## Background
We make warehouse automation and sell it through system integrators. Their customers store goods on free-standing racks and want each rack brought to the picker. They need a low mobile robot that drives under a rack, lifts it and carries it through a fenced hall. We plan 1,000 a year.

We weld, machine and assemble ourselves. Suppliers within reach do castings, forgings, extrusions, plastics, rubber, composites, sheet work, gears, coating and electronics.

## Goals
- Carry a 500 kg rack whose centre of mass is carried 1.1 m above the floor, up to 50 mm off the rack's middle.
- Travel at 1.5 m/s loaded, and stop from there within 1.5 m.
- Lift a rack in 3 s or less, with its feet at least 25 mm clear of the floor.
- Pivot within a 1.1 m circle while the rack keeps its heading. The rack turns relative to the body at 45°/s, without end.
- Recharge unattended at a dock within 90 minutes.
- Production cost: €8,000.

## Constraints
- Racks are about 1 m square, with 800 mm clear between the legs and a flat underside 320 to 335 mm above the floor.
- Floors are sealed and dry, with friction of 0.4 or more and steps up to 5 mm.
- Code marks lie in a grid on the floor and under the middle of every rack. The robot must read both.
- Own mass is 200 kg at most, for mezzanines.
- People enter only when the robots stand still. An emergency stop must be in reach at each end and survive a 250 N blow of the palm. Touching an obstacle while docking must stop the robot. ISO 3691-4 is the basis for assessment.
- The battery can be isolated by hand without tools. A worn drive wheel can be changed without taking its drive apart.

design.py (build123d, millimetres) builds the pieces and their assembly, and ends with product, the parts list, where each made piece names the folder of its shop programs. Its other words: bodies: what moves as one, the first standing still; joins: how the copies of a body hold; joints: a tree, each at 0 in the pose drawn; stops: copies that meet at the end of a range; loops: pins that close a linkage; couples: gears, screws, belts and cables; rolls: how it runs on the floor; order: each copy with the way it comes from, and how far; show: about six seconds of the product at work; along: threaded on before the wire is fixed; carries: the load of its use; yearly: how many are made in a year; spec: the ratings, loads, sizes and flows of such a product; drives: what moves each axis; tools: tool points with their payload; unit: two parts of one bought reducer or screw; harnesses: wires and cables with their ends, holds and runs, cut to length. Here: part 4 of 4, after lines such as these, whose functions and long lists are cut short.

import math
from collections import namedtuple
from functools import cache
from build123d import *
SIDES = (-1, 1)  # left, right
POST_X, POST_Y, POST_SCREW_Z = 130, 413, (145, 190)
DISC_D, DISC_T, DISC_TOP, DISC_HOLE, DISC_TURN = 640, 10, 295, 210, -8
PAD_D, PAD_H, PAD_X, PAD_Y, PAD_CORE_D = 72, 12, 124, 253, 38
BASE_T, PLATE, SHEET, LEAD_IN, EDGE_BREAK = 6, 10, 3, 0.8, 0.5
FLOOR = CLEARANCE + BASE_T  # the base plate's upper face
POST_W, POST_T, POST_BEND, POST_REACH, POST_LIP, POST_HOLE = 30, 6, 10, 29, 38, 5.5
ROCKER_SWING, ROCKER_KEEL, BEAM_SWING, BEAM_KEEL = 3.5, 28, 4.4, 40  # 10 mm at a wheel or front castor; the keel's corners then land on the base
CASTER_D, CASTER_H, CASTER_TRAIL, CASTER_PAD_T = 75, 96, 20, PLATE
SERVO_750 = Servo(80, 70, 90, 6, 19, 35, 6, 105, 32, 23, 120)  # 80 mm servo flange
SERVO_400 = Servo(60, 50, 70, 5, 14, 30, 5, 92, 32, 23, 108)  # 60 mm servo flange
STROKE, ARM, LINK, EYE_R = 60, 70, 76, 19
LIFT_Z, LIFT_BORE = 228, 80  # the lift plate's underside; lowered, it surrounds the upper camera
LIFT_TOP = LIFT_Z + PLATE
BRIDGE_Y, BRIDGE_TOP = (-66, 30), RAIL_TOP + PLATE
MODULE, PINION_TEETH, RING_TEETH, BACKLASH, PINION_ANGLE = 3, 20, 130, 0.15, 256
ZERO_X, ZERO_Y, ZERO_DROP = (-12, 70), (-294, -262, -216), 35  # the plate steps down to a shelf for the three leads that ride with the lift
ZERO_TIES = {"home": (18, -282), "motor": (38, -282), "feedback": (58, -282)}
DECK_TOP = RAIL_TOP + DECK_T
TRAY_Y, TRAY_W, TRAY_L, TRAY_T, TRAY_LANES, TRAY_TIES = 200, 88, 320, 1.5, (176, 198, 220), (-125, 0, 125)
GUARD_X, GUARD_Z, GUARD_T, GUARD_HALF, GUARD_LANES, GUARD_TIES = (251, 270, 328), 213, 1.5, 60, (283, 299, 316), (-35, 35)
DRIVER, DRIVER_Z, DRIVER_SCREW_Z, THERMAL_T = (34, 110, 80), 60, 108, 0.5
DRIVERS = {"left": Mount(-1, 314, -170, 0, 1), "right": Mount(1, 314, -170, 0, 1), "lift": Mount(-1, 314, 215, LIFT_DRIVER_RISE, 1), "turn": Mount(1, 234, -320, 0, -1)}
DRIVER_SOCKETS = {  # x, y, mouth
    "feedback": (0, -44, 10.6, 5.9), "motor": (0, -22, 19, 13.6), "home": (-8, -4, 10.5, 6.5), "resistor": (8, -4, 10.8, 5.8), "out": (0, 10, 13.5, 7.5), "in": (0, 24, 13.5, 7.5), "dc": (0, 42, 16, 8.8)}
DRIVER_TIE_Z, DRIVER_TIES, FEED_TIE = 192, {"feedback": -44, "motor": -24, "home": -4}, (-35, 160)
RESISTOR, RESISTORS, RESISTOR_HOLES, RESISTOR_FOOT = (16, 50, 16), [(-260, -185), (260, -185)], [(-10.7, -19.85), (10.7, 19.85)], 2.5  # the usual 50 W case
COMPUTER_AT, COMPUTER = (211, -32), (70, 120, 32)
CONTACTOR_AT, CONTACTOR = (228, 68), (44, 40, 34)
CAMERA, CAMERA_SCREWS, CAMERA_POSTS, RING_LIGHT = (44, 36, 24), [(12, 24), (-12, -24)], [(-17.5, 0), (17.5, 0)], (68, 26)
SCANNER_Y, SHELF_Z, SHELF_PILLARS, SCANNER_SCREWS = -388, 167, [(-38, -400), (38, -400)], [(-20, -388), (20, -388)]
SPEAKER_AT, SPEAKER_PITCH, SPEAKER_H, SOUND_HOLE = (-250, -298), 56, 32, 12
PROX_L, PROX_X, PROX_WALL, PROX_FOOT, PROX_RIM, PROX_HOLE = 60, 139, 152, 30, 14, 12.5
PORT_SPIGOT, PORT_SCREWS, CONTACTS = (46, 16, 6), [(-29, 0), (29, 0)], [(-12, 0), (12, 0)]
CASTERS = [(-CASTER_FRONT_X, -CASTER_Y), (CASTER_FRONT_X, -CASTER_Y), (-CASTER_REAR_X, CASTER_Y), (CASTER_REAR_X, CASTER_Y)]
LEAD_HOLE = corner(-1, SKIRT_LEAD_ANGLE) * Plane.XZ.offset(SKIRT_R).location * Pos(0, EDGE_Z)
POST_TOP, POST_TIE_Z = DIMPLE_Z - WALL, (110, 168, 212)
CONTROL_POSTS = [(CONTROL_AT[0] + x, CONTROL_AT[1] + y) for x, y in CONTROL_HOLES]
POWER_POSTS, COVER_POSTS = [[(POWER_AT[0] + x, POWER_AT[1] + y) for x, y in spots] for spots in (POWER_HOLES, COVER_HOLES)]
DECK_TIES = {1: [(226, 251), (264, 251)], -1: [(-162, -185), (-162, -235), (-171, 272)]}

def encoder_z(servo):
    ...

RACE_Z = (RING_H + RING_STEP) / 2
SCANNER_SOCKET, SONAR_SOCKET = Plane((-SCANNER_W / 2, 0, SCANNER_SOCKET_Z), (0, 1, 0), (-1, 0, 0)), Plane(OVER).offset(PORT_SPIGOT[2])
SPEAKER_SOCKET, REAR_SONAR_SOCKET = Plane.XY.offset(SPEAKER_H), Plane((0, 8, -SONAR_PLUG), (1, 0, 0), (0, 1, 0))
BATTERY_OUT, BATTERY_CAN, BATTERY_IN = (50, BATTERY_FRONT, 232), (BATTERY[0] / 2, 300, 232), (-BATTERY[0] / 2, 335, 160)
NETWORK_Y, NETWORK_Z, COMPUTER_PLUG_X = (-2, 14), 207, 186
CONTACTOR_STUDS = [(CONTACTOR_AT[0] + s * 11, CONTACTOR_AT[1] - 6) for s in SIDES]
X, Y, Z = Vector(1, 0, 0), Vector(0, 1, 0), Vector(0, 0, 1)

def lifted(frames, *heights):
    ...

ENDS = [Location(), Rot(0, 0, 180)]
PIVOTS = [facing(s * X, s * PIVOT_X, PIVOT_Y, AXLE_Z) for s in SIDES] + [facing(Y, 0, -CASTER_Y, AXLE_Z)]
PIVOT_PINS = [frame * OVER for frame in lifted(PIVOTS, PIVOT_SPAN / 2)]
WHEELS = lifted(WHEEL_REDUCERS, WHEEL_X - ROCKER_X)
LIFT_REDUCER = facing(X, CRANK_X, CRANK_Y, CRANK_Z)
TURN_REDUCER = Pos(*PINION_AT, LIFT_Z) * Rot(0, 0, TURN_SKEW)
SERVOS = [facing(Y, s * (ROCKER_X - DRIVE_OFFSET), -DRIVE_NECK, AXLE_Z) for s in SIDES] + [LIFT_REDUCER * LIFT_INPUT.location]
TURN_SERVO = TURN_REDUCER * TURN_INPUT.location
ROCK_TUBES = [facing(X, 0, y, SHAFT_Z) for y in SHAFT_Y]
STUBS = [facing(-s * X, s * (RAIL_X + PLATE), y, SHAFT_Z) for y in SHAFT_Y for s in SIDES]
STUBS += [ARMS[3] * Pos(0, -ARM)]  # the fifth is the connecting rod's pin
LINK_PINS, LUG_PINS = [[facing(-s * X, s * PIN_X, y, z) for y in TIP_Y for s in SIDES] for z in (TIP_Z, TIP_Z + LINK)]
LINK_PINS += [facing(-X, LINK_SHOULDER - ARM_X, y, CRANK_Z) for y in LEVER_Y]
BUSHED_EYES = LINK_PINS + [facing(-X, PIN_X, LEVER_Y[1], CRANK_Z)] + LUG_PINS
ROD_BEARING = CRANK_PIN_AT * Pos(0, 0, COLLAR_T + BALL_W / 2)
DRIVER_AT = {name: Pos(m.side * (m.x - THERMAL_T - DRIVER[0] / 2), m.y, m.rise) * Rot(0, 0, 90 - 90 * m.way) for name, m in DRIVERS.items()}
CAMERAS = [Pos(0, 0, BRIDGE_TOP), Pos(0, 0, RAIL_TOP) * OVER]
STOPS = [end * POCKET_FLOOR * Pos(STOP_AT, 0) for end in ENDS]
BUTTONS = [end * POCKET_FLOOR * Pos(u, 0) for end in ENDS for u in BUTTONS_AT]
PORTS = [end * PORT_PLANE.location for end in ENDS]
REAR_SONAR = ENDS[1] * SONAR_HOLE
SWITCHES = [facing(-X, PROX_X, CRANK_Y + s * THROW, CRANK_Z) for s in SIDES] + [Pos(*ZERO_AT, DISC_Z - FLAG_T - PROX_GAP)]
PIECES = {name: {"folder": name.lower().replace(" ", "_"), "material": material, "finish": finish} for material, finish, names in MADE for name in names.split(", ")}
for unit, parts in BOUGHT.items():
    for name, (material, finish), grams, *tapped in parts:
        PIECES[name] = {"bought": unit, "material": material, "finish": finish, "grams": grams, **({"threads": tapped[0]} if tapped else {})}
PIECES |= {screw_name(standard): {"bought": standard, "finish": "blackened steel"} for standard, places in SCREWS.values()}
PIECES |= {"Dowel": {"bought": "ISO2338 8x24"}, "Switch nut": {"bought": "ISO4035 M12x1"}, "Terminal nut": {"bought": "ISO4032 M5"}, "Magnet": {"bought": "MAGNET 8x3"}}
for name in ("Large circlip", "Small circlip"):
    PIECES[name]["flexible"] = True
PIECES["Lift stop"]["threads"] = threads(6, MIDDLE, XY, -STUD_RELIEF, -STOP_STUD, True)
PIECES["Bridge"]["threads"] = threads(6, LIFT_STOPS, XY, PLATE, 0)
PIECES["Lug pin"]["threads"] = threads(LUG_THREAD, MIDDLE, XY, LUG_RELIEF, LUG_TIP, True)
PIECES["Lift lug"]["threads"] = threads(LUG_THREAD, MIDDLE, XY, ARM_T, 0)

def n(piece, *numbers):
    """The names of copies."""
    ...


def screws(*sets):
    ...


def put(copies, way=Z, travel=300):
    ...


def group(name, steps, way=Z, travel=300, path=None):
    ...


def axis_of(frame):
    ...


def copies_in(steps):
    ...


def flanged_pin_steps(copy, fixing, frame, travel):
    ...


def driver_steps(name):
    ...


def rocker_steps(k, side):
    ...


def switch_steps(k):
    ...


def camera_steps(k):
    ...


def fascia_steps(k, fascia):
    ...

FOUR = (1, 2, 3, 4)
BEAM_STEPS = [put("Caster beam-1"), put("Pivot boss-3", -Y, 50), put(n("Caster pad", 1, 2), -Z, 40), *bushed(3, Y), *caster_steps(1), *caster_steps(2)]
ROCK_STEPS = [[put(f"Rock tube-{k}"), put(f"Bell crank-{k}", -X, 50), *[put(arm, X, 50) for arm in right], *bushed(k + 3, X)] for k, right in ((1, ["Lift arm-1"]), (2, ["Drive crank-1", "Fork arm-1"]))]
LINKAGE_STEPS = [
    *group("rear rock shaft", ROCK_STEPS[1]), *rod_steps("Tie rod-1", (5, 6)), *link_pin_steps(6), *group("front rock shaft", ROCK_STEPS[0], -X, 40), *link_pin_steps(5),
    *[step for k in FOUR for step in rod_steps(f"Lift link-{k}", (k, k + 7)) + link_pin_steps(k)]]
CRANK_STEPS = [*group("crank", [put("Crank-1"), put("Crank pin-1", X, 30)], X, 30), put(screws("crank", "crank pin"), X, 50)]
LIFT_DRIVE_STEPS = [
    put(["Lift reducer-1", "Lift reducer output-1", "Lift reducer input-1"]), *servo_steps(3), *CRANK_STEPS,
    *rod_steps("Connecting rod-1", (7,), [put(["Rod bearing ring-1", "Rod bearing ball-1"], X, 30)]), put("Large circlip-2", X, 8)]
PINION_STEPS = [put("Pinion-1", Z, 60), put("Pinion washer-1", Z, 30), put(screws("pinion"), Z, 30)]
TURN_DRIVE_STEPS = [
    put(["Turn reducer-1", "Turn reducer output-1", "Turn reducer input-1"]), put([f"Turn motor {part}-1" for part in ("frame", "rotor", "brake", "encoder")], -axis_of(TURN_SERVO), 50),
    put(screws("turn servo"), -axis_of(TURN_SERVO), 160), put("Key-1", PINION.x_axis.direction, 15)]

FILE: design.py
LIFT_FRAME_STEPS = [
    put("Lift plate-1"), put(n("Guide socket", 1, 2), -Z, 50), put(n("Lift lug", *FOUR), -Z, 50), put(n("Guide rod", 1, 2), -Z, 50), put(n("Dowel", 1, 2), Z, 30),
    *group("turn drive", TURN_DRIVE_STEPS, -Z, 80), put("Pinion guard-1", Z, 70), put(screws("turn reducer"), Z, 50),
    *group("zero sensor", [put("Zero plate-1"), *switch_steps(3)], Z, 50), put(screws("zero plate"), Z, 50)]
RING_STEPS = [put(["Slewing inner ring-1", "Slewing gear ring-1"], Z, 80), put(screws("slewing ring"), Z, 50), *PINION_STEPS, put("Camera window-1", Z, 50), put(screws("window"), Z, 50)]
ROCKER_WAYS = [[55 * Z, -10 * Y, 80 * Z, 25 * s * X, 200 * Z] for s in SIDES]  # round the button stay and the shell posts
FASCIA_WAYS = [[2 * s * Y, 55 * Z, 200 * s * Y] for s in SIDES]  # the stop button's contacts pass over the stay
DISC_STEPS = [
    put("Disc-1"), put("Zero flag-1", -Z, 20), put(screws("flag"), -Z, 20), put(n("Mat", *FOUR), Z, 20),
    *[step for k in FOUR for step in group(f"pad {k}", [put(f"Pad core-{k}"), put(f"Pad-{k}", Z, 20)], Z, 30)], put(screws("pads", "mats"), Z, 40)]
TOP_STEPS = [
    *group("hub", [put("Hub plate-1"), put("Opening rim-1", -Z, 20), put(screws("rim"), Z, 30)], Z, 60), put(screws("hub plate"), Z, 40),
    *group("disc", DISC_STEPS, Z, 60), put(screws("disc"), Z, 40)]
FRAME_STEPS = [
    put(["Front cross member-1", "Rear cross member-1"]), put(n("Rail", 1, 2) + n("Seat rib")), put("Lift seat-1"), put("Nose rib-1"), put(n("Pivot lug", 1, 2) + n("Inner cheek", 1, 2)), put(n("Outer cheek", 1, 2)),
    put(n("Shell post", *FOUR) + n("Panel post", 1, 2) + n("Driver plate", 1, 2, 3) + n("Lift driver plate") + n("Side lug", *FOUR)), put("Skirt-1"), put("Skirt-2")]
ORDER = [
    {"put": ["Base plate-1"]}, *FRAME_STEPS, put(n("Button stay", 1, 2)),
    put("Ultrasonic sensor-1", -Y, 30), put(screws("sonar"), Y, 20),
    *group("charge port", [put("Charge block-1"), put(n("Charge contact", 1, 2), Y, 40), put(n("Terminal nut", 1, 3), -Y, 20)], Y, 40), put(screws("charge block"), -Y, 20), put(n("Terminal nut", 2, 4), -Y, 20),
    *[put(f"Grommet-{k}", -axis_of(end * LEAD_HOLE), 10) for k, end in enumerate(ENDS, 1)],
    put(["Speaker-1", *n("Braking resistor", 1, 2)]), put(screws("speaker", "resistors")), *driver_steps("left"), *driver_steps("right"), *driver_steps("turn"),
    *group("lift drive", LIFT_DRIVE_STEPS), put(screws("lift reducer")),
    *group("linkage", LINKAGE_STEPS), *[step for k, at in zip(FOUR, STUBS) for step in flanged_pin_steps(f"Stub shaft-{k}", f"stub {k}", at, 40)],
    *[{"put": copies, "path": [-45 * X, -25 * Y, 300 * Z]} for copies in (n("Stub shaft", 5), screws("stub 5"))],
    *group("lift sensors", [put("Sensor bracket-1"), *switch_steps(1), *switch_steps(2)]), put(screws("sensor bracket")),
    *group("left rocker", rocker_steps(1, -1), path=ROCKER_WAYS[0]), *flanged_pin_steps("Rocker pin-1", "rocker pin 1", PIVOT_PINS[0], 100), *driver_steps("lift"),
    *group("right rocker", rocker_steps(2, 1), path=ROCKER_WAYS[1]), *flanged_pin_steps("Rocker pin-2", "rocker pin 2", PIVOT_PINS[1], 100),
    *group("caster beam", BEAM_STEPS), put("Pivot pin-1", Y, 78), put("Large shim-1", -Y, 10), put("Large circlip-1", -Y, 8),
    *group("bridge", [put("Bridge-1"), put(n("Guide bush", 1, 2) + n("Lift stop", 1, 2), Z, 90), put(screws("guide bushes"), Z, 30), *camera_steps(1), *camera_steps(2)]), put(screws("bridge")),
    *group("lift frame", LIFT_FRAME_STEPS), *[put(f"Lug pin-{k}", -axis_of(at), 34) for k, at in enumerate(LUG_PINS, 1)],
    put(n("Deck pillar", *range(1, 8))), put(screws("deck pillars"), -Z, 20),
    *[{"put": [copy], "path": [20 * Z, 25 * s * X, 300 * Z]} for s, copy in zip(SIDES, ("Left deck-1", "Right deck-1"))], put(screws("decks")),
    {"put": ["Cable tray-1"], "path": [8 * Z, 10 * Y, 300 * Z]}, put(n("Wheel guard", 1, 2)), put(screws("tray", "guards")),
    *group("front fascia", [*fascia_steps(1, "Front fascia-1"), put("Scanner window-1", Y, 20)], path=FASCIA_WAYS[0]), put(screws("fascia 1"), Y, 25),
    *group("rear fascia", [*fascia_steps(2, "Rear fascia-1"), put("Rear sonar-1", axis_of(REAR_SONAR), 35), put("Rear sonar nut-1", -axis_of(REAR_SONAR), 35)], path=FASCIA_WAYS[1]), put(screws("fascia 2"), -Y, 25),
    put(n("Scanner pillar", 1, 2) + n("Standoff", *range(1, len(CONTROL_POSTS + POWER_POSTS) + 1))), put(screws("scanner pillars"), -Z, 20),
    *group("scanner", [put("Scanner shelf-1"), put("Laser scanner-1", Z, 20), put(screws("scanner"), -Z, 20)]), put(screws("shelf")),
    put(["Control board-1", "Power board-1", "Contactor-1"]), put(["Computer-1", "Aerial-1"]), put(screws("power board", "deck units") + n("Hood standoff", *range(1, len(CONTROL_POSTS) + 1)) + n("Cover standoff", 1, 2, 3)), put(n("Terminal nut", 5, 6)),
    *[put(f"{piece}-{k}", way, 250) for k, way in ((1, -Y), (2, Y)) for piece in ("Bumper switch", "Bumper")],
    *[step for k, s in enumerate(SIDES, 1) for step in (*group(f"side {k}", [put(f"Side bar-{k}"), put(f"Side strip-{k}", s * X, 30)], s * X, 30), put(screws(f"side bar {k}"), s * X, 30))],
    put("Battery-1"), put(screws("battery")), {"put": ["Control hood-1"], "path": [-9 * X, 300 * Z]}, put("Power cover-1"), put(screws("covers")), *RING_STEPS,
    put("Shell-1"), put(n("Shell spacer", *FOUR), Z, 30), put(screws("shell"), Z, 30), *TOP_STEPS,
    *group("hatch", [put("End panel-1"), put(n("Magnet", *FOUR), -Y, 10)], Y, 40),
]

# ---------------------------------------------------------------- joins: all welds are MAG
JOINS = [["Base plate-1", copy, "weld"] for copy in copies_in(FRAME_STEPS)]
JOINS += [["Front cross member-1", copy, "weld"] for copy in n("Rail", 1, 2) + n("Nose rib")]
JOINS += [["Rear cross member-1", copy, "weld"] for copy in n("Rail", 1, 2) + n("Inner cheek", 1, 2) + n("Outer cheek", 1, 2) + n("Seat rib") + n("Lift seat")]
JOINS += [[*pair, "weld"] for pair in (
    ("Seat rib-1", "Lift seat-1"), ("Nose rib-1", "Pivot lug-2"), ("Shell post-1", "Button stay-1"), ("Panel post-2", "Button stay-2"),
    ("Rocker-1", "Pivot boss-1"), ("Rocker-1", "Caster pad-3"), ("Rocker-2", "Pivot boss-2"), ("Rocker-2", "Caster pad-4"),
    ("Caster beam-1", "Pivot boss-3"), ("Caster beam-1", "Caster pad-1"), ("Caster beam-1", "Caster pad-2"),
    ("Rock tube-1", "Bell crank-1"), ("Rock tube-1", "Lift arm-1"), ("Rock tube-2", "Bell crank-2"), ("Rock tube-2", "Drive crank-1"), ("Rock tube-2", "Fork arm-1"))]
# Wrapped bushes and m6 dowels come oversize for their H7 holes, and are drawn at the holes' size
JOINS += [[f"Long bush-{2 * k - j}", seat, "press"] for k, seat in enumerate(n("Pivot boss", 1, 2, 3) + n("Rock tube", 1, 2), 1) for j in (0, 1)]
JOINS += [[f"Short bush-{k}", seat, "press"] for k, seat in enumerate(n("Lift link", *FOUR) + n("Tie rod", 1, 1) + n("Connecting rod") + n("Lift link", *FOUR), 1)]
JOINS += [["Rod bearing ring-1", "Connecting rod-1", "press"], ["Crank pin-1", "Crank-1", "press"], ["Scanner window-1", "Front fascia-1", "glue"]]
for k in FOUR:
    JOINS += [["Lift plate-1", f"Lift lug-{k}", "weld"], [f"Pad-{k}", f"Pad core-{k}", "overmould"], [f"Mat-{k}", "Disc-1", "glue"], [f"Lamp lens-{k}", "Front fascia-1" if k < 3 else "Rear fascia-1", "glue"]]
    JOINS += [[f"Magnet-{k}", "End panel-1", "glue"], [f"Magnet-{k}", "Panel post-2" if k < 3 else "Panel post-1", "magnet"]]
for k in (1, 2):
    JOINS += [["Lift plate-1", f"Guide socket-{k}", "weld"], [f"Guide rod-{k}", f"Guide socket-{k}", "press"]]
    JOINS += [[f"Tyre-{k}", f"Wheel hub-{k}", "overmould"], [f"Dowel-{k}", "Lift plate-1", "press"], [f"Stop button contacts-{k}", f"Stop button body-{k}", "snap"]]
    JOINS += [[copy, f"Skirt-{k}", "glue"] for copy in (f"Bumper-{k}", f"Bumper switch-{k}")] + [[f"Side strip-{k}", f"Side bar-{k}", "glue"]]


# ---------------------------------------------------------------- bodies and joints
WHEEL_RATIO, LIFT_RATIO, TURN_RATIO = 20, 150, 40
BODIES, JOINTS = {"chassis": ["Base plate-1"]}, []


def joint(name, parent, at, axis, copies, kind="hinge", **more):
    """A body on its joint. It takes its copies from the bodies named before it."""
    for body in BODIES.values():
        body[:] = [copy for copy in body if copy not in copies]
    BODIES[name] = list(copies)
    JOINTS.append({"name": name, "type": kind, "on": parent, "moves": name, "at": at, "axis": axis, **more})


def pins(*numbers):
    return n("Link pin", *numbers) + n("Small shim", *numbers) + n("Small circlip", *numbers)


def suspension(swing):
    return {"range": [-swing, swing], "holds_by": "load"}


for k, (side, hand) in enumerate(((-1, "left"), (1, "right")), 1):
    joint(f"{hand} rocker", "chassis", PIVOTS[k - 1].position, X, copies_in(rocker_steps(k, side)), **suspension(ROCKER_SWING))
    joint(f"{hand} wheel", f"{hand} rocker", WHEELS[k - 1].position, X, [f"Wheel hub-{k}", f"Tyre-{k}", f"Wheel reducer output-{k}", *screws(f"wheel {k}")])
    joint(f"{hand} rotor", f"{hand} rocker", SERVOS[k - 1].position, Y, [f"Servo motor rotor-{k}", f"Wheel reducer input-{k}"])
joint("caster beam", "chassis", PIVOTS[2].position, Y, copies_in(BEAM_STEPS), **suspension(BEAM_SWING))
for k, ((x, y), carrier) in enumerate(zip(CASTERS, ("caster beam", "caster beam", "left rocker", "right rocker")), 1):
    joint(f"caster swivel {k}", carrier, (x, y, CASTER_H - 10), Z, n("Caster fork", k))
    joint(f"caster wheel {k}", f"caster swivel {k}", (x, y + CASTER_TRAIL, CASTER_D / 2), X, n("Caster wheels", k))
joint("lift crank", "chassis", LIFT_REDUCER.position, X, ["Lift reducer output-1", "Rod bearing ball-1", "Large circlip-2", *copies_in(CRANK_STEPS)], range=[0, 180])
joint("lift rotor", "chassis", SERVOS[2].position, X, ["Servo motor rotor-3", "Lift reducer input-1"])
joint("connecting rod", "lift crank", ROD_BEARING.position, X, ["Connecting rod-1", "Rod bearing ring-1", "Short bush-7"])
joint("front rock shaft", "chassis", ROCK_TUBES[0].position, X, copies_in(ROCK_STEPS[0]) + pins(1, 2, 5))
joint("rear rock shaft", "chassis", ROCK_TUBES[1].position, X, copies_in(ROCK_STEPS[1]) + pins(3, 4, 6) + n("Stub shaft", 5) + screws("stub 5"))
joint("tie rod", "rear rock shaft", LINK_PINS[5].position - 5 * X, X, ["Tie rod-1", *n("Short bush", 5, 6)])
joint("lift", "chassis", (0, 0, LIFT_Z), Z, copies_in(LIFT_FRAME_STEPS + RING_STEPS) + n("Lug pin", *FOUR), "slide", range=[0, STROKE])  # the crank's dead centres end it
EYES = [frame.position for frame in lifted(BUSHED_EYES, PLATE / 2)]
for k in FOUR:
    joint(f"link {k}", "front rock shaft" if k < 3 else "rear rock shaft", EYES[k - 1], X, [f"Lift link-{k}", *n("Short bush", k, k + 7)])
joint("turntable", "lift", (0, 0, LIFT_TOP + RACE_Z), Z, ["Slewing gear ring-1", *copies_in(TOP_STEPS)])
joint("pinion", "lift", TURN_REDUCER.position, Z, ["Turn reducer output-1", "Key-1", *copies_in(PINION_STEPS)])
joint("turn rotor", "lift", TURN_SERVO.position, -axis_of(TURN_SERVO), ["Turn motor rotor-1", "Turn reducer input-1"])
for k, name in enumerate(("front stop button", "rear stop button"), 1):
    joint(name, "chassis", STOPS[k - 1].position, -axis_of(STOPS[k - 1]), n("Stop button head", k), "slide", range=[0, 5])  # it also twists to let go
for k, name in enumerate(("front start button", "front reset button", "rear start button", "brake release button"), 1):
    joint(name, "chassis", BUTTONS[k - 1].position, -axis_of(BUTTONS[k - 1]), n("Push button cap", k), "slide", range=[0, 3])


# ---------------------------------------------------------------- wiring
DRIVER_PINS = ["+24V", "GND", "CANH", "CANL", "STO1", "STO2", "GO"]
WHEEL_DRIVER_PINS = DRIVER_PINS + ["FREE"]
COMPUTER_PINS, BATTERY_PINS, COIL_PINS, LAMP_PINS = DRIVER_PINS[:4], DRIVER_PINS[1:4] + ["START"], ["+24V", "MAIN", "RESET", "MIRROR"], ["+24V", "LAMP"]
TRUNK_PINS = WHEEL_DRIVER_PINS + ["MAIN", "PRE", "LOW", "HIGH", "START", "RESET", "MIRROR"]
SENSOR_PINS = ["+24V", "GND", "CLEAR1", "WARN", "CLEAR2", "FIELD1", "FIELD2", "FIELD3", "+24V", "GND", "SONAR", "SPK_P", "SPK_N"]
CHANNELS = [(["+24V", "A1", "A2"], ["GND", "B1", "B2"]), (["A2", "A3", "A4"], ["B2", "B3", "B4"])]  # at each end: into the bumper, on to the stop button, and back
END_PINS = [[a[0], a[2], b[0], b[2], "START", "GND", "+24V", button, "+24V", "LAMP_L", "+24V", "LAMP_R"] for (a, b), button in zip(CHANNELS, ("RESET", "FREE"))]
DRIVER_FEEDS = {"left": ("J3", 25, 18), "right": ("J4", 25, 18), "lift": ("J5", 25, 18), "turn": ("J6", 15, 10)}  # socket, fuse, amps at the motor's rating
BUS_AMPS = 48  # both wheels, the turntable and the converter; the lift runs only at a standstill


def switch_pins(signal):
    return ["+24V", "GND", signal]


COLOURS = {"+24V": "red", "GND": "black", "CANH": "yellow", "CANL": "green", "STO1": "orange", "STO2": "violet", "GO": "pink", "CLEAR1": "orange", "CLEAR2": "violet", "MAIN": "brown", "PRE": "grey", "LOW": "blue", "RESET": "blue", "MIRROR": "white", "START": "green"}
HARNESSES, WIRED_AFTER = [], "Bumper-2"  # while the battery's bay is still empty


def socket(board, reference, **more):
    return {"board": board, "ref": reference, **more}


def power(reference, **more):
    return socket("Power board-1", reference, **more)


def terminal(reference, out):
    return power(reference, by="ring M5", out=out)


def control(reference, **more):
    return socket("Control board-1", reference, **more)


def unit(copy, by, at, out, row, frame=Location(), **more):
    """An end on a bought unit, given in that unit's frame."""
    turn = Location((0, 0, 0), frame.orientation)
    return {"on": copy, "by": by, "at": (frame * Pos(*at)).position, "out": (turn * Pos(out)).position, "row": (turn * Pos(row)).position, **more}


def driver(name, port, **more):
    plug = {"feedback": "JST PA 4", "motor": "Mega-Fit 2x3", "home": "JST XH 3", "resistor": "XT30", "dc": "XT60"}.get(port, "Micro-Fit 2x4")
    return unit(f"Servo driver-{list(DRIVERS).index(name) + 1}", plug, (*DRIVER_SOCKETS[port][:2], DRIVER_Z + DRIVER[2]), Z, X, DRIVER_AT[name], **more)


def plugged(copy, pins, mouth, frame):
    return unit(copy, f"JST PA {pins}", (0, 0, 0), Z, X, frame * mouth.location)

def tie(copy, at, along):
    return {"tie": copy, "at": at, "along": along}


LEAD_R = {"feedback": 2.4, "motor": 5.4, "home": 2}


def on_mast(name, port):
    """The fixed end of a moving lead, over its plug."""
    m = DRIVERS[name]
    return tie(f"Driver plate-{('left', 'right', 'turn').index(name) + 1}", (m.side * (m.x - LEAD_R[port]), m.y + m.way * DRIVER_TIES[port], DRIVER_TIE_Z), Z)


def on_lift(port):
    return tie("Zero plate-1", (*ZERO_TIES[port], LIFT_TOP - ZERO_DROP - LEAD_R[port]), Y)


def over_tray(lane):
    """From right to left."""
    first, second, third = [tie("Cable tray-1", (x, TRAY_LANES[lane], DECK_TOP + TRAY_T + 4), X) for x in TRAY_TIES[::-1]]
    return [first, TRAY_TIES[2], second, TRAY_TIES[2], third]


def over_guard(side, lane):
    """From rear to front."""
    rear, front = [tie(f"Wheel guard-{1 if side < 0 else 2}", (side * GUARD_LANES[lane], y, GUARD_Z + GUARD_T + 3.5), Y) for y in GUARD_TIES[::-1]]
    return [rear, 2 * GUARD_TIES[1], front]


def lead(name, first, way, second, wires=(), cable=None, after=WIRED_AFTER, **cover):
    """A harness of one run. way: free lengths, points and ties; wires: (net, size and colour, amps), pin to pin."""
    holds = {f"tie {k}": item for k, item in enumerate(way) if isinstance(item, dict)}
    via = ["a", *[f"tie {k}" if isinstance(item, dict) else item for k, item in enumerate(way)], "b"]
    HARNESSES.append({
        "name": name, "after": after, "ends": {"a": first, "b": second}, "holds": holds, "runs": [{"via": via, **cover}],
        "wires": [[wire[0], f"a.{pin}", f"b.{pin}", *wire[1:]] for pin, wire in enumerate(wires, 1) if wire], "cables": [{**cable, "from": "a", "to": "b"}] if cable else []})


def cable(kind, d, nets, first=1):
    return {"kind": kind, "d": d, "cores": [[net, str(pin), str(pin), COLOURS.get(net, "white"), 0.6 if net in ("+24V", "GND") else 0.05] for pin, net in enumerate(nets, first)]}


def pair(net, gauge, amps):
    return [("GND", f"AWG{gauge} silicone black", amps), (net, f"AWG{gauge} silicone red", amps)]


def feed(name, way):
    reference, fuse, amps = DRIVER_FEEDS[name]
    lead(f"{name.title()} driver supply", power(reference, keyed="label"), way, driver(name, "dc"), pair(name.upper(), 14, amps))


def motor_leads(name, servo, frame, gland, encoder, power_way, encoder_way):
    gauge, amps = (14, 19) if servo is SERVO_750 else (16, 11)
    wires = [(phase, f"AWG{gauge} silicone {colour}", amps) for phase, colour in zip("UVW", ("red", "white", "blue"))]
    wires += [("FRAME", "AWG16 silicone green-yellow", 0)] + [(net, "AWG16 silicone brown", 0.4) for net in ("BRAKE+", "BRAKE-")]
    lead(f"{name.title()} motor", unit(gland, "lead", (0, servo.size / 2 + 10, -servo.gland), Y, Z, frame), power_way, driver(name, "motor"), wires, cover="sleeve")
    lead(f"{name.title()} encoder", unit(encoder, "lead", (0, servo.size / 2 + 5, encoder_z(servo)), Y, Z, frame), encoder_way, driver(name, "feedback"),
         cable=cable("4x0.14 screened robot cable", 4.4, ["+5V", "GND", "DATA+", "DATA-"]))


def switch_lead(name, k, signal, way, to):
    lead(name, unit(f"Proximity switch-{k}", "lead", (0, 0, -PROX_L), -Z, X, SWITCHES[k - 1]), way, to, cable=cable("3x0.14 robot cable", 3.5, switch_pins(signal)))


def braided(*via):
    return {"via": list(via), "cover": "braid"}


def loom(k, name, reference, holds, runs, ends, wires):
    """What both ends of the robot have: bumper, stop button, two push buttons and two lamps. The buttons are wired on the bench, and their fascia comes with one plug for them."""
    def at(*point):
        return (ENDS[k - 1] * Pos(*point)).position

    def wire(net, first, second):
        return [net + ">LAMP" * net.startswith("LAMP"), first, second, "AWG24 " + COLOURS.get(net, "white"), 0.05]

    (a, b), nets = CHANNELS[k - 1], END_PINS[k - 1]
    left, right = ("near lamp", "far lamp")[::1 if k == 1 else -1]
    second = "reset" if k == 1 else "release"
    bumper, buttons = {"by": "JST SM 4", "at": at(-165, -404, 84), "row": X}, {"by": "Micro-Fit 2x4", "at": at(-192, -298, 188), "row": Y}
    lead(f"{name}, bumper lead", unit(f"Bumper switch-{k}", "lead", (0, 0, 0), -Z, X, ENDS[k - 1] * LEAD_HOLE, pitch=1.3), [42], {**bumper, "out": -Z, "mates": f"{name}.bumper", "fitted_in_place": True},
         [(net, "AWG26 " + COLOURS.get(net, "white"), 0.05) for net in a[:2] + b[:2]])
    contacts = ["stop in.1", "stop out.1", "stop in.2", "stop out.2", "start.1", "start.2", f"{second}.1", f"{second}.2"]
    HARNESSES.append({
        "name": f"{name}, buttons", "after": f"Stop button contacts-{k}",
        "ends": {
            "plug": {**buttons, "out": at(-1, 0, 0), "mates": f"{name}.buttons"},
            **{end: unit(f"Stop button contacts-{k}", "ferrule", (0, s * 19, -39), s * Y, X, STOPS[k - 1], pitch=10) for end, s in (("stop in", 1), ("stop out", -1))},
            **{end: unit(f"Push button body-{j}", "solder", (-2.75, 0, -37), -Z, X, BUTTONS[j - 1], pitch=5.5) for end, j in (("start", 2 * k - 1), (second, 2 * k))}},
        "runs": [["plug", 90, at(-210, -318, 198), at(-194, -344, 202), "stop in"], ["plug", 105, at(-206, -312, 170), at(-190, -340, 130), "stop out"],
                 ["plug", 60, at(-212, -316, 168), "start"], ["plug", 65, at(-226, -300, 166), second]],
        "wires": [wire(net, f"plug.{pin}", to) for pin, (net, to) in enumerate(zip(a[1:] + b[1:] + nets[4:8], contacts), 1)]})
    pins = ["bumper.1", "buttons.2", "bumper.3", *[f"buttons.{pin}" for pin in range(4, 9)], *[f"{lamp}.{pin}" for lamp in (left, right) for pin in (1, 2)]]
    HARNESSES.append({
        "name": name, "after": WIRED_AFTER, "holds": holds, "runs": runs,
        "ends": {
            "board": control(reference), "near lamp": socket(f"Lamp board-{2 * k - 1}", "J1"), "far lamp": socket(f"Lamp board-{2 * k}", "J1"),
            "bumper": {**bumper, "out": Z, "mates": f"{name}, bumper lead.b"}, "buttons": {**buttons, "out": at(1, 0, 0), "mates": f"{name}, buttons.plug"}, **ends},
        "wires": [wire(net, f"board.{pin}", to) for pin, (net, to) in enumerate(zip(nets, pins), 1)] + [wire(a[1], "bumper.2", "buttons.1"), wire(b[1], "bumper.4", "buttons.3"), *wires]})


# Rails
#   48 V (40 to 55), 48 A, 55 A for a second: battery with its 63 A breaker, contactor with its precharge relay, then a fuse for each driver (25, 25, 25 and 15 A).
#     What the battery won't take back, the wheel drivers' choppers burn in two resistors from 57 V on: 1380 W, and 750 J in a loaded stop.
#   24 V, 4 A: the power board's converter, on its own fuse ahead of the contactor. Brakes 1.6 A, computer 0.5, drivers' logic 0.4, all else 0.7.
#     A 2.5 A fuse guards the control board's side and another the rest; the thinnest wire bears 2.5 A.
#   On and off: either start button grounds the battery's key input and wakes it; held down, the controller puts it to sleep over CAN.
#     The breaker behind the end panel isolates the battery by hand.
#   5 V, 1 A and 3.3 V, 0.1 A: on the control board. The computer feeds the cameras over Ethernet.
#   Charge, 30 A: from the rear contacts to the battery's own switched port.
# Units
#   Each motor, brake and encoder: its own servo driver, by the motor and encoder leads. Each driver: a supply pair, and a cable with 24 V, CAN, GO and both STO lines.
#   Stop circuit: two channels, one from 24 V and one from ground, each through both bumpers and both stop buttons to a self-holding relay with force-guided contacts.
#     A short between the channels blows the fuse. One that bridges a channel leaves the other working, and the reset is then refused.
#     Only the front reset button brings the relays back, through a third that first proves all the others and the contactor open.
#   Every stop is a safe stop 1: either channel drops GO at once, and the drivers brake by their motors, in 1.7 s from 1.5 m/s; the controller repeats the order over CAN.
#     After 2 to 4 s the channel's delayed relay removes torque, so that the brakes fall on standing motors. After a button or a bumper it drops the contactor too.
#   Scanner: one stop output in each channel; they latch nothing. The controller compares them, and picks the field on three lines: 1.6 m long at speed
#     for a stop of 1.3 m, narrow between a rack's legs, none to lift or pivot, which it does only on floor that the fleet's computer has reserved.
#   Backward the robot creeps at 0.1 m/s, watched by the rear sonar until it docks.
#   Brake release: while the second rear button is held, both wheel drivers lift their brakes, without the controller and with the stop circuit open.
#   Lift switches: the power board, and by the trunk to the control board. Zero switch: the turn driver. Sonars, speaker, lamps, push buttons: the control board. There is no fan.
#   Plugs that reach the same socket differ in kind or pins, unless they carry the same voltage on the same pins.
CONTROL_CABLE, WHEEL_CABLE = cable("7x0.14 screened cable", 5.2, DRIVER_PINS), cable("8x0.14 screened cable", 5.5, WHEEL_DRIVER_PINS)
PATCH_CABLE = {"kind": "Cat6 slim patch cable", "d": 3.8, "amps": 0.1}
HARNESSES.append({
    "name": "Battery", "after": "Battery-1", "holds": {"fork": {"at": (122, 226, 228), "along": X}},
    "ends": {"pack": unit("Battery-1", "SB50", BATTERY_OUT, -Y, X), "minus": terminal("J1", -X), "plus": terminal("J14", -Y)},
    "runs": [["pack", 90, (78, 218, 230), "fork"], ["fork", 62, "minus"], ["fork", 165, (170, 206, 232), (205, 165, 228), (220, 160, 210), "plus"]],
    "wires": [["GND", "pack.1", "minus.1", "AWG8 silicone black", BUS_AMPS], ["VBAT", "pack.2", "plus.1", "AWG8 silicone red", BUS_AMPS]]})
lead("Battery data", unit("Battery-1", "Micro-Fit 2x2", BATTERY_CAN, X, Y), [140, (190, 288, 238), (226, 252, 238)], power("J10"), cable=cable("4x0.14 screened cable", 4.3, BATTERY_PINS), after="Battery-1")
feed("left", [200, (265, 190, 244), (180, 196, 226), *over_tray(1), 280, (-165, 188, 206), (-262, 140, 218), (-296, 85, 222), *over_guard(-1, 1), 135, (-298, -105, 205)])
feed("lift", [200, (265, 211, 244), (180, 212, 226), *over_tray(2), 200, (-170, 226, 198), (-255, 254, 238)])
feed("right", [130, (290, 122, 244), (298, 75, 226), *over_guard(1, 1), 135, (298, -105, 205)])
feed("turn", [160, (302, 148, 244), (315, 80, 226), *over_guard(1, 2), 195, (320, -105, 202), tie("Driver plate-2", (321, DRIVERS["right"].y + FEED_TIE[0], FEED_TIE[1]), Y), 230, (300, -280, 170), (245, -352, 186)])
lead("Trunk", power("J7"), [126, (178, 170, 236), (158, 180, 212), *over_tray(0), 102, (-168, 162, 202)], control("J1"),
     [None if "CAN" in net else (net if pin else "+24V_CTL>+24V", f"AWG{20 if pin < 2 else 24} {COLOURS.get(net, 'white')}", 2 if pin < 2 else 0.15) for pin, net in enumerate(TRUNK_PINS)], cable("2x0.14 screened cable", 3.6, TRUNK_PINS[2:4], 3))
lead("Left driver control", control("J4"), [140, (-245, -152, 206), (-288, -152, 190)], driver("left", "in"), cable=WHEEL_CABLE)
lead("Lift driver control", control("J2"), [225, (-224, 155, 224), (-222, 205, 256), (-275, 236, 256)], driver("lift", "in"), cable=CONTROL_CABLE)
lead("Right driver control", power("J8"), [185, (276, 96, 244), *over_guard(1, 0)[2:], 165, (287, -115, 212)], driver("right", "in", keyed="label"), cable=WHEEL_CABLE)
lead("Turn driver control", driver("right", "out", keyed="label"), [300, (284, -178, 196), (272, -270, 196), (245, -336, 200)], driver("turn", "in"), cable=CONTROL_CABLE)
for k, (s, hand) in enumerate(zip(SIDES, ("left", "right")), 1):
    motor_leads(hand, SERVO_750, SERVOS[k - 1], f"Servo motor brake-{k}", f"Servo motor encoder-{k}",
                [220, (s * 250, -200, 248), on_mast(hand, "motor"), 42], [225, (s * 250, -224, 248), on_mast(hand, "feedback"), 53])
    lead(f"{hand.title()} braking resistor", unit(f"Braking resistor-{k}", "lead", (0, RESISTOR[1] / 2, RESISTOR[2] / 2), Y, X, Pos(*RESISTORS[k - 1], FLOOR)),
         [105, (s * 266, -142, 70), {"by": "tape", "on": f"Servo driver-{k}", "at": (s * 277.5, -172, 120), "along": Z}, 92, (s * 282, -174, 172)], driver(hand, "resistor"),
         [(net, "AWG18 silicone white", 3) for net in ("RB+", "RB-")])
motor_leads("lift", SERVO_750, SERVOS[2], "Servo motor brake-3", "Servo motor encoder-3", [195, (-215, 196, 215), (-268, 194, 252)], [185, (-235, 184, 205), (-268, 174, 250)])
motor_leads("turn", SERVO_400, TURN_SERVO, "Turn motor brake-1", "Turn motor encoder-1",
            [125, (88, -244, 204), (52, -240, 198), on_lift("motor"), 275, (80, -338, 208), (185, -315, 240), on_mast("turn", "motor"), 43],
            [150, (116, -252, 212), (76, -240, 214), on_lift("feedback"), 250, (95, -322, 210), (190, -292, 240), on_mast("turn", "feedback"), 53])
BEHIND_BOARD = [tie("Right deck-1", (*spot, DECK_TOP + 2), X) for spot in DECK_TIES[1]]
switch_lead("Lift low switch", 1, "LOW", [225, (226, 190, 112), (200, 268, 165), (200, 270, 193), BEHIND_BOARD[0], 85, (256, 246, 220)], power("J11"))
switch_lead("Lift high switch", 2, "HIGH", [170, (226, 245, 112), (232, 278, 165), (238, 270, 193), BEHIND_BOARD[1], 90, (292, 260, 216)], power("J12"))
switch_lead("Zero switch", 3, "ZERO", [59, on_lift("home"), 300, (70, -350, 212), (185, -335, 240), on_mast("turn", "home"), 52], driver("turn", "home"))
ON_BRIDGE = [{"by": "tape", "on": "Bridge-1", "at": (-124, y, BRIDGE_TOP + 1), "along": X} for y in (0, 12)]
for k, (name, camera_way, light_way) in enumerate((("Upper", [112], [97, ON_BRIDGE[0], 60, (-152, 0, 216)]), ("Lower", [120, (88, 10, 190)], [108, (-62, 8, 168), ON_BRIDGE[1], 60, (-152, 12, 216)])), 1):
    lead(f"{name} camera", unit(f"Camera-{k}", "RJ45", (CAMERA[0] / 2, 0, 9), X, Y, CAMERAS[k - 1]), camera_way,
         unit("Computer-1", "RJ45", (COMPUTER_AT[0] - COMPUTER[0] / 2, NETWORK_Y[k - 1], NETWORK_Z), -X, Y, keyed="label"), cable=PATCH_CABLE)
    lead(f"{name} ring light", socket(f"Ring light-{k}", "J1"), light_way, control(f"J{k + 6}"), [("+24V", "AWG26 red", 0.03), (("LAMP>RING_UP", "LAMP>RING_DOWN")[k - 1], "AWG26 black", 0.03)])
lead("Computer", unit("Computer-1", "Micro-Fit 2x2", (COMPUTER_PLUG_X, COMPUTER_AT[1] + COMPUTER[1] / 2, NETWORK_Z), Y, X), [92, (188, 96, 226)], power("J9"),
     [(net, "AWG24 " + COLOURS[net], 0.5) for net in COMPUTER_PINS], cover="twisted")
lead("Contactor coil", unit("Contactor-1", "lead", (CONTACTOR_AT[0] - 17, CONTACTOR_AT[1] + CONTACTOR[1] / 2, DECK_TOP + 26), Y, X), [35], power("J13"), [(net, "AWG24 " + COLOURS[net], 0.13) for net in COIL_PINS])
for name, net, reference, stud in zip(("Contactor in", "Contactor out"), ("VBAT", "VBUS"), ("J2", "J15"), CONTACTOR_STUDS):
    lead(name, terminal(reference, -Y), [63], unit("Contactor-1", "ring M5", (*stud, DECK_TOP + CONTACTOR[2]), Y, Z), [(net, "AWG8 silicone red", BUS_AMPS)], after="Contactor-1")
HARNESSES.append({
    "name": "Charge", "after": screws("charge block")[-1], "holds": {"fork": {"at": (-55, 420, 108), "along": X}, "post": tie("Panel post-1", (-POST_X, POST_Y + 5, POST_TIE_Z[0]), X)},
    "ends": {"pack": unit("Battery-1", "XT60", BATTERY_IN, -X, Z, after="Battery-1"), **{f"contact {k}": unit(f"Charge contact-{k}", "ring M5", (*spot, -PORT_SPIGOT[2] - 4.7), Y, -Z, PORTS[1]) for k, spot in enumerate(CONTACTS, 1)}},
    "runs": [["contact 1", 90, (-10, 422, 114), "fork"], ["contact 2", 56, "fork"], ["fork", 78, "post", 135, (-162, 402, 122), (-176, 358, 152), "pack"]],
    "wires": [["GND", "contact 1.1", "pack.1", "AWG12 silicone black", 30], ["CHARGE", "contact 2.1", "pack.2", "AWG12 silicone red", 30]]})

ON_DECK = [tie("Left deck-1", (*spot, DECK_TOP + 4.5), Y) for spot in DECK_TIES[-1]]
POST_INSIDE = POST_T + 3 - POST_Y
SENSOR_ENDS = [f"{end}.{pin}" for end, count in (("scanner", 8), ("sonar", 3), ("speaker", 2)) for pin in range(1, count + 1)]
loom(1, "Front loom", "J5",
     {"deck 1": ON_DECK[0], "deck 2": ON_DECK[1], "panel": {"at": (-162, -270, 192), "along": Y}, "nose": {"at": (-85, -402, 166), "along": X}, "shelf": tie("Scanner shelf-1", (0, SCANNER_Y + 35, SHELF_Z + SHEET + 2), X),
      **{hold: tie(post, (s * POST_X, POST_INSIDE, z), X) for hold, post, s, z in (("left", "Shell post-1", -1, POST_TIE_Z[1]), ("low", "Shell post-1", -1, POST_TIE_Z[0]), ("right", "Shell post-2", 1, POST_TIE_Z[1]))}},
     [["board", 75, "deck 1"], ["sensors", 90, "deck 1"], braided("deck 1", 50, "deck 2", 36, "panel"), ["panel", 41, "buttons"], ["panel", 140, (-168, -310, 208), (-200, -340, 218), "near lamp"],
      braided("panel", 166, (-156, -350, 174), (-156, -395, 168), "left", 46, "nose"), ["nose", 70, "scanner"], ["nose", 142, (-58, -414, 130), (-14, -410, 82), "sonar"],
      ["nose", 110, (-72, -400, 140), (-100, -406, 112), "low", 46, "bumper"],
      ["nose", 115, (-58, -365, 176), "shelf", 148, (70, -370, 174), "right", 148, (175, -372, 190), (205, -348, 218), "far lamp"], ["panel", 175, (-172, -284, 170), (-215, -284, 135), (-246, -296, 95), "speaker"]],
     {"sensors": control("J6"), "scanner": plugged("Laser scanner-1", 8, SCANNER_SOCKET, Pos(0, SCANNER_Y, SHELF_Z + SHEET)),
      "sonar": plugged("Ultrasonic sensor-1", 3, SONAR_SOCKET, PORTS[0]), "speaker": plugged("Speaker-1", 2, SPEAKER_SOCKET, Pos(*SPEAKER_AT, FLOOR))},
     [[net, f"sensors.{pin}", to, "AWG24 " + COLOURS.get(net, "white"), 0.3] for pin, (net, to) in enumerate(zip(SENSOR_PINS, SENSOR_ENDS), 1)])
loom(2, "Rear loom", "J3",
     {"deck": ON_DECK[2], "root": {"at": (-180, 180, 212), "along": Y}, "fork": {"at": (-162, 330, 208), "along": Y}, "panel": {"at": (158, 328, 180), "along": Y},
      "left": tie("Shell post-3", (-153, 376, POST_TIE_Z[2]), Y), "right": tie("Shell post-4", (153, 376, POST_TIE_Z[1]), Y),
      **{f"back {k}": tie(f"Panel post-{k}", (s * POST_X, POST_Y + 3.5, POST_TIE_Z[1]), X) for k, s in enumerate(SIDES, 1)}},
     [["board", 75, "root"], ["sensor", 105, (-193, 110, 217), "root"], braided("root", 96, "deck", 63, "fork", 50, "left", 95, (-160, 402, 198), (-156, 416, 172), "back 1", 2 * POST_X, "back 2"),
      braided("back 2", 65, (156, 408, 168), "right", 52, "panel"), ["panel", 45, "buttons"], ["panel", 130, (164, 312, 204), (198, 338, 218), "near lamp"],
      ["fork", 85, (-200, 346, 220), "far lamp"], ["fork", 135, (-190, 360, 196), (-222, 386, 160), "sonar"], ["back 2", 102, (162, 401, 146), "bumper"]],
     {"sensor": control("J10"), "sonar": plugged("Rear sonar-1", 3, REAR_SONAR_SOCKET, REAR_SONAR)},
     [[net, f"sensor.{pin}", f"sonar.{pin}", "AWG24 " + COLOURS.get(net, "white"), 0.05] for pin, net in enumerate(switch_pins("BACK"), 1)])

product = {
    "name": "Shelf-lifting warehouse robot, 500 kg",
    "yearly": 1000,
    "pieces": PIECES,
    "bodies": BODIES,
    "joins": JOINS,
    "joints": JOINTS,
    "loops": [
        {"between": ["connecting rod", "rear rock shaft"], "at": EYES[6], "axis": X},
        {"between": ["tie rod", "front rock shaft"], "at": EYES[4], "axis": X},
        *[{"between": [f"link {k}", "lift"], "at": EYES[k + 6], "axis": X} for k in FOUR]],
    "stops": [{"joint": name, "at": s * swing, "between": [copy, "Base plate-1"]}
              for name, copy, swing in (("left rocker", "Rocker-1", ROCKER_SWING), ("right rocker", "Rocker-2", ROCKER_SWING), ("caster beam", "Caster beam-1", BEAM_SWING)) for s in SIDES],
    "couples": [
        *[{"follows": f"{hand} rotor", "drive": f"{hand} wheel", "ratio": s * WHEEL_RATIO, "between": [f"Wheel reducer input-{k}", f"Wheel reducer output-{k}"], "unit": True} for k, s, hand in ((1, -1, "left"), (2, 1, "right"))],
        {"follows": "lift rotor", "drive": "lift crank", "ratio": LIFT_RATIO, "between": ["Lift reducer input-1", "Lift reducer output-1"], "unit": True},
        {"follows": "pinion", "drive": "turntable", "ratio": -RING_TEETH / PINION_TEETH, "between": ["Pinion-1", "Slewing gear ring-1"]},
        {"follows": "turn rotor", "drive": "pinion", "ratio": TURN_RATIO, "between": ["Turn reducer input-1", "Turn reducer output-1"], "unit": True}],
    # The motor's torque x the ratio x 0.85, at the drivers' current limits. 19 A at a wheel keeps the rack on its pads. 16 A at the lift, which needs 160 N m, keeps the rod's
    # force under the reducer's 9 kN; the controller lowers it toward the dead centres. The turntable has 17 A.
    # Only in a pivot, where the wheels pull against each other, may they take 25 A for a second, to swing the loaded castors round.
    "drives": [
        *[{"joint": f"{hand} wheel", "by": [f"Servo motor frame-{k}", f"Servo motor rotor-{k}"], "rated": 40, "peak": 53, "speed": 860, "brake": True} for k, hand in ((1, "left"), (2, "right"))],
        {"joint": "lift crank", "by": ["Servo motor frame-3", "Servo motor rotor-3"], "rated": 255, "peak": 255, "speed": 72, "brake": True},
        {"joint": "turntable", "by": ["Turn motor frame-1", "Turn motor rotor-1"], "rated": 265, "peak": 440, "speed": 45, "brake": True}],
    # It is built for level warehouse floors, with steps of 5 mm at most, which it takes rolling.
    "rolls": {"along": -Y, "wheels": [["left wheel", "Tyre-1"], ["right wheel", "Tyre-2"], *[[f"caster wheel {k}", f"Caster wheels-{k}"] for k in FOUR]]},
    "tools": [{"on": "Disc-1", "at": [0, 0, DISC_TOP + PAD_H], "payload_kg": 500}],
    "carries": [{"on": n("Pad core", *FOUR), "newtons": 4905}],  # the rack first presses the rubber rims down by 1 mm
    "harnesses": HARNESSES,
    "order": ORDER,
    "show": [
        {"move": {"roll": 400}, "seconds": 1.5}, {"light": True, "move": {"lift crank": 180}, "seconds": 2.5}, {"move": {"roll": 0, "turntable": 90}, "seconds": 2},
        {"move": {"lift crank": 0}, "seconds": 2.5}],
    "spec": {
        "size": [700, 920, 307], "grams": 150000, "volts": 48,
        "work": [{"drive": "lift crank", "by": "motor", "out": "lift", "travel": STROKE, "newtons": 4905, "rated": 255000}],
        "loads": [{"on": f"Stop button body-{k}", "newtons": 250, "way": -axis_of(at), "at": at.position} for k, at in enumerate(STOPS, 1)]},  # a blow of the palm, not a lasting load
}
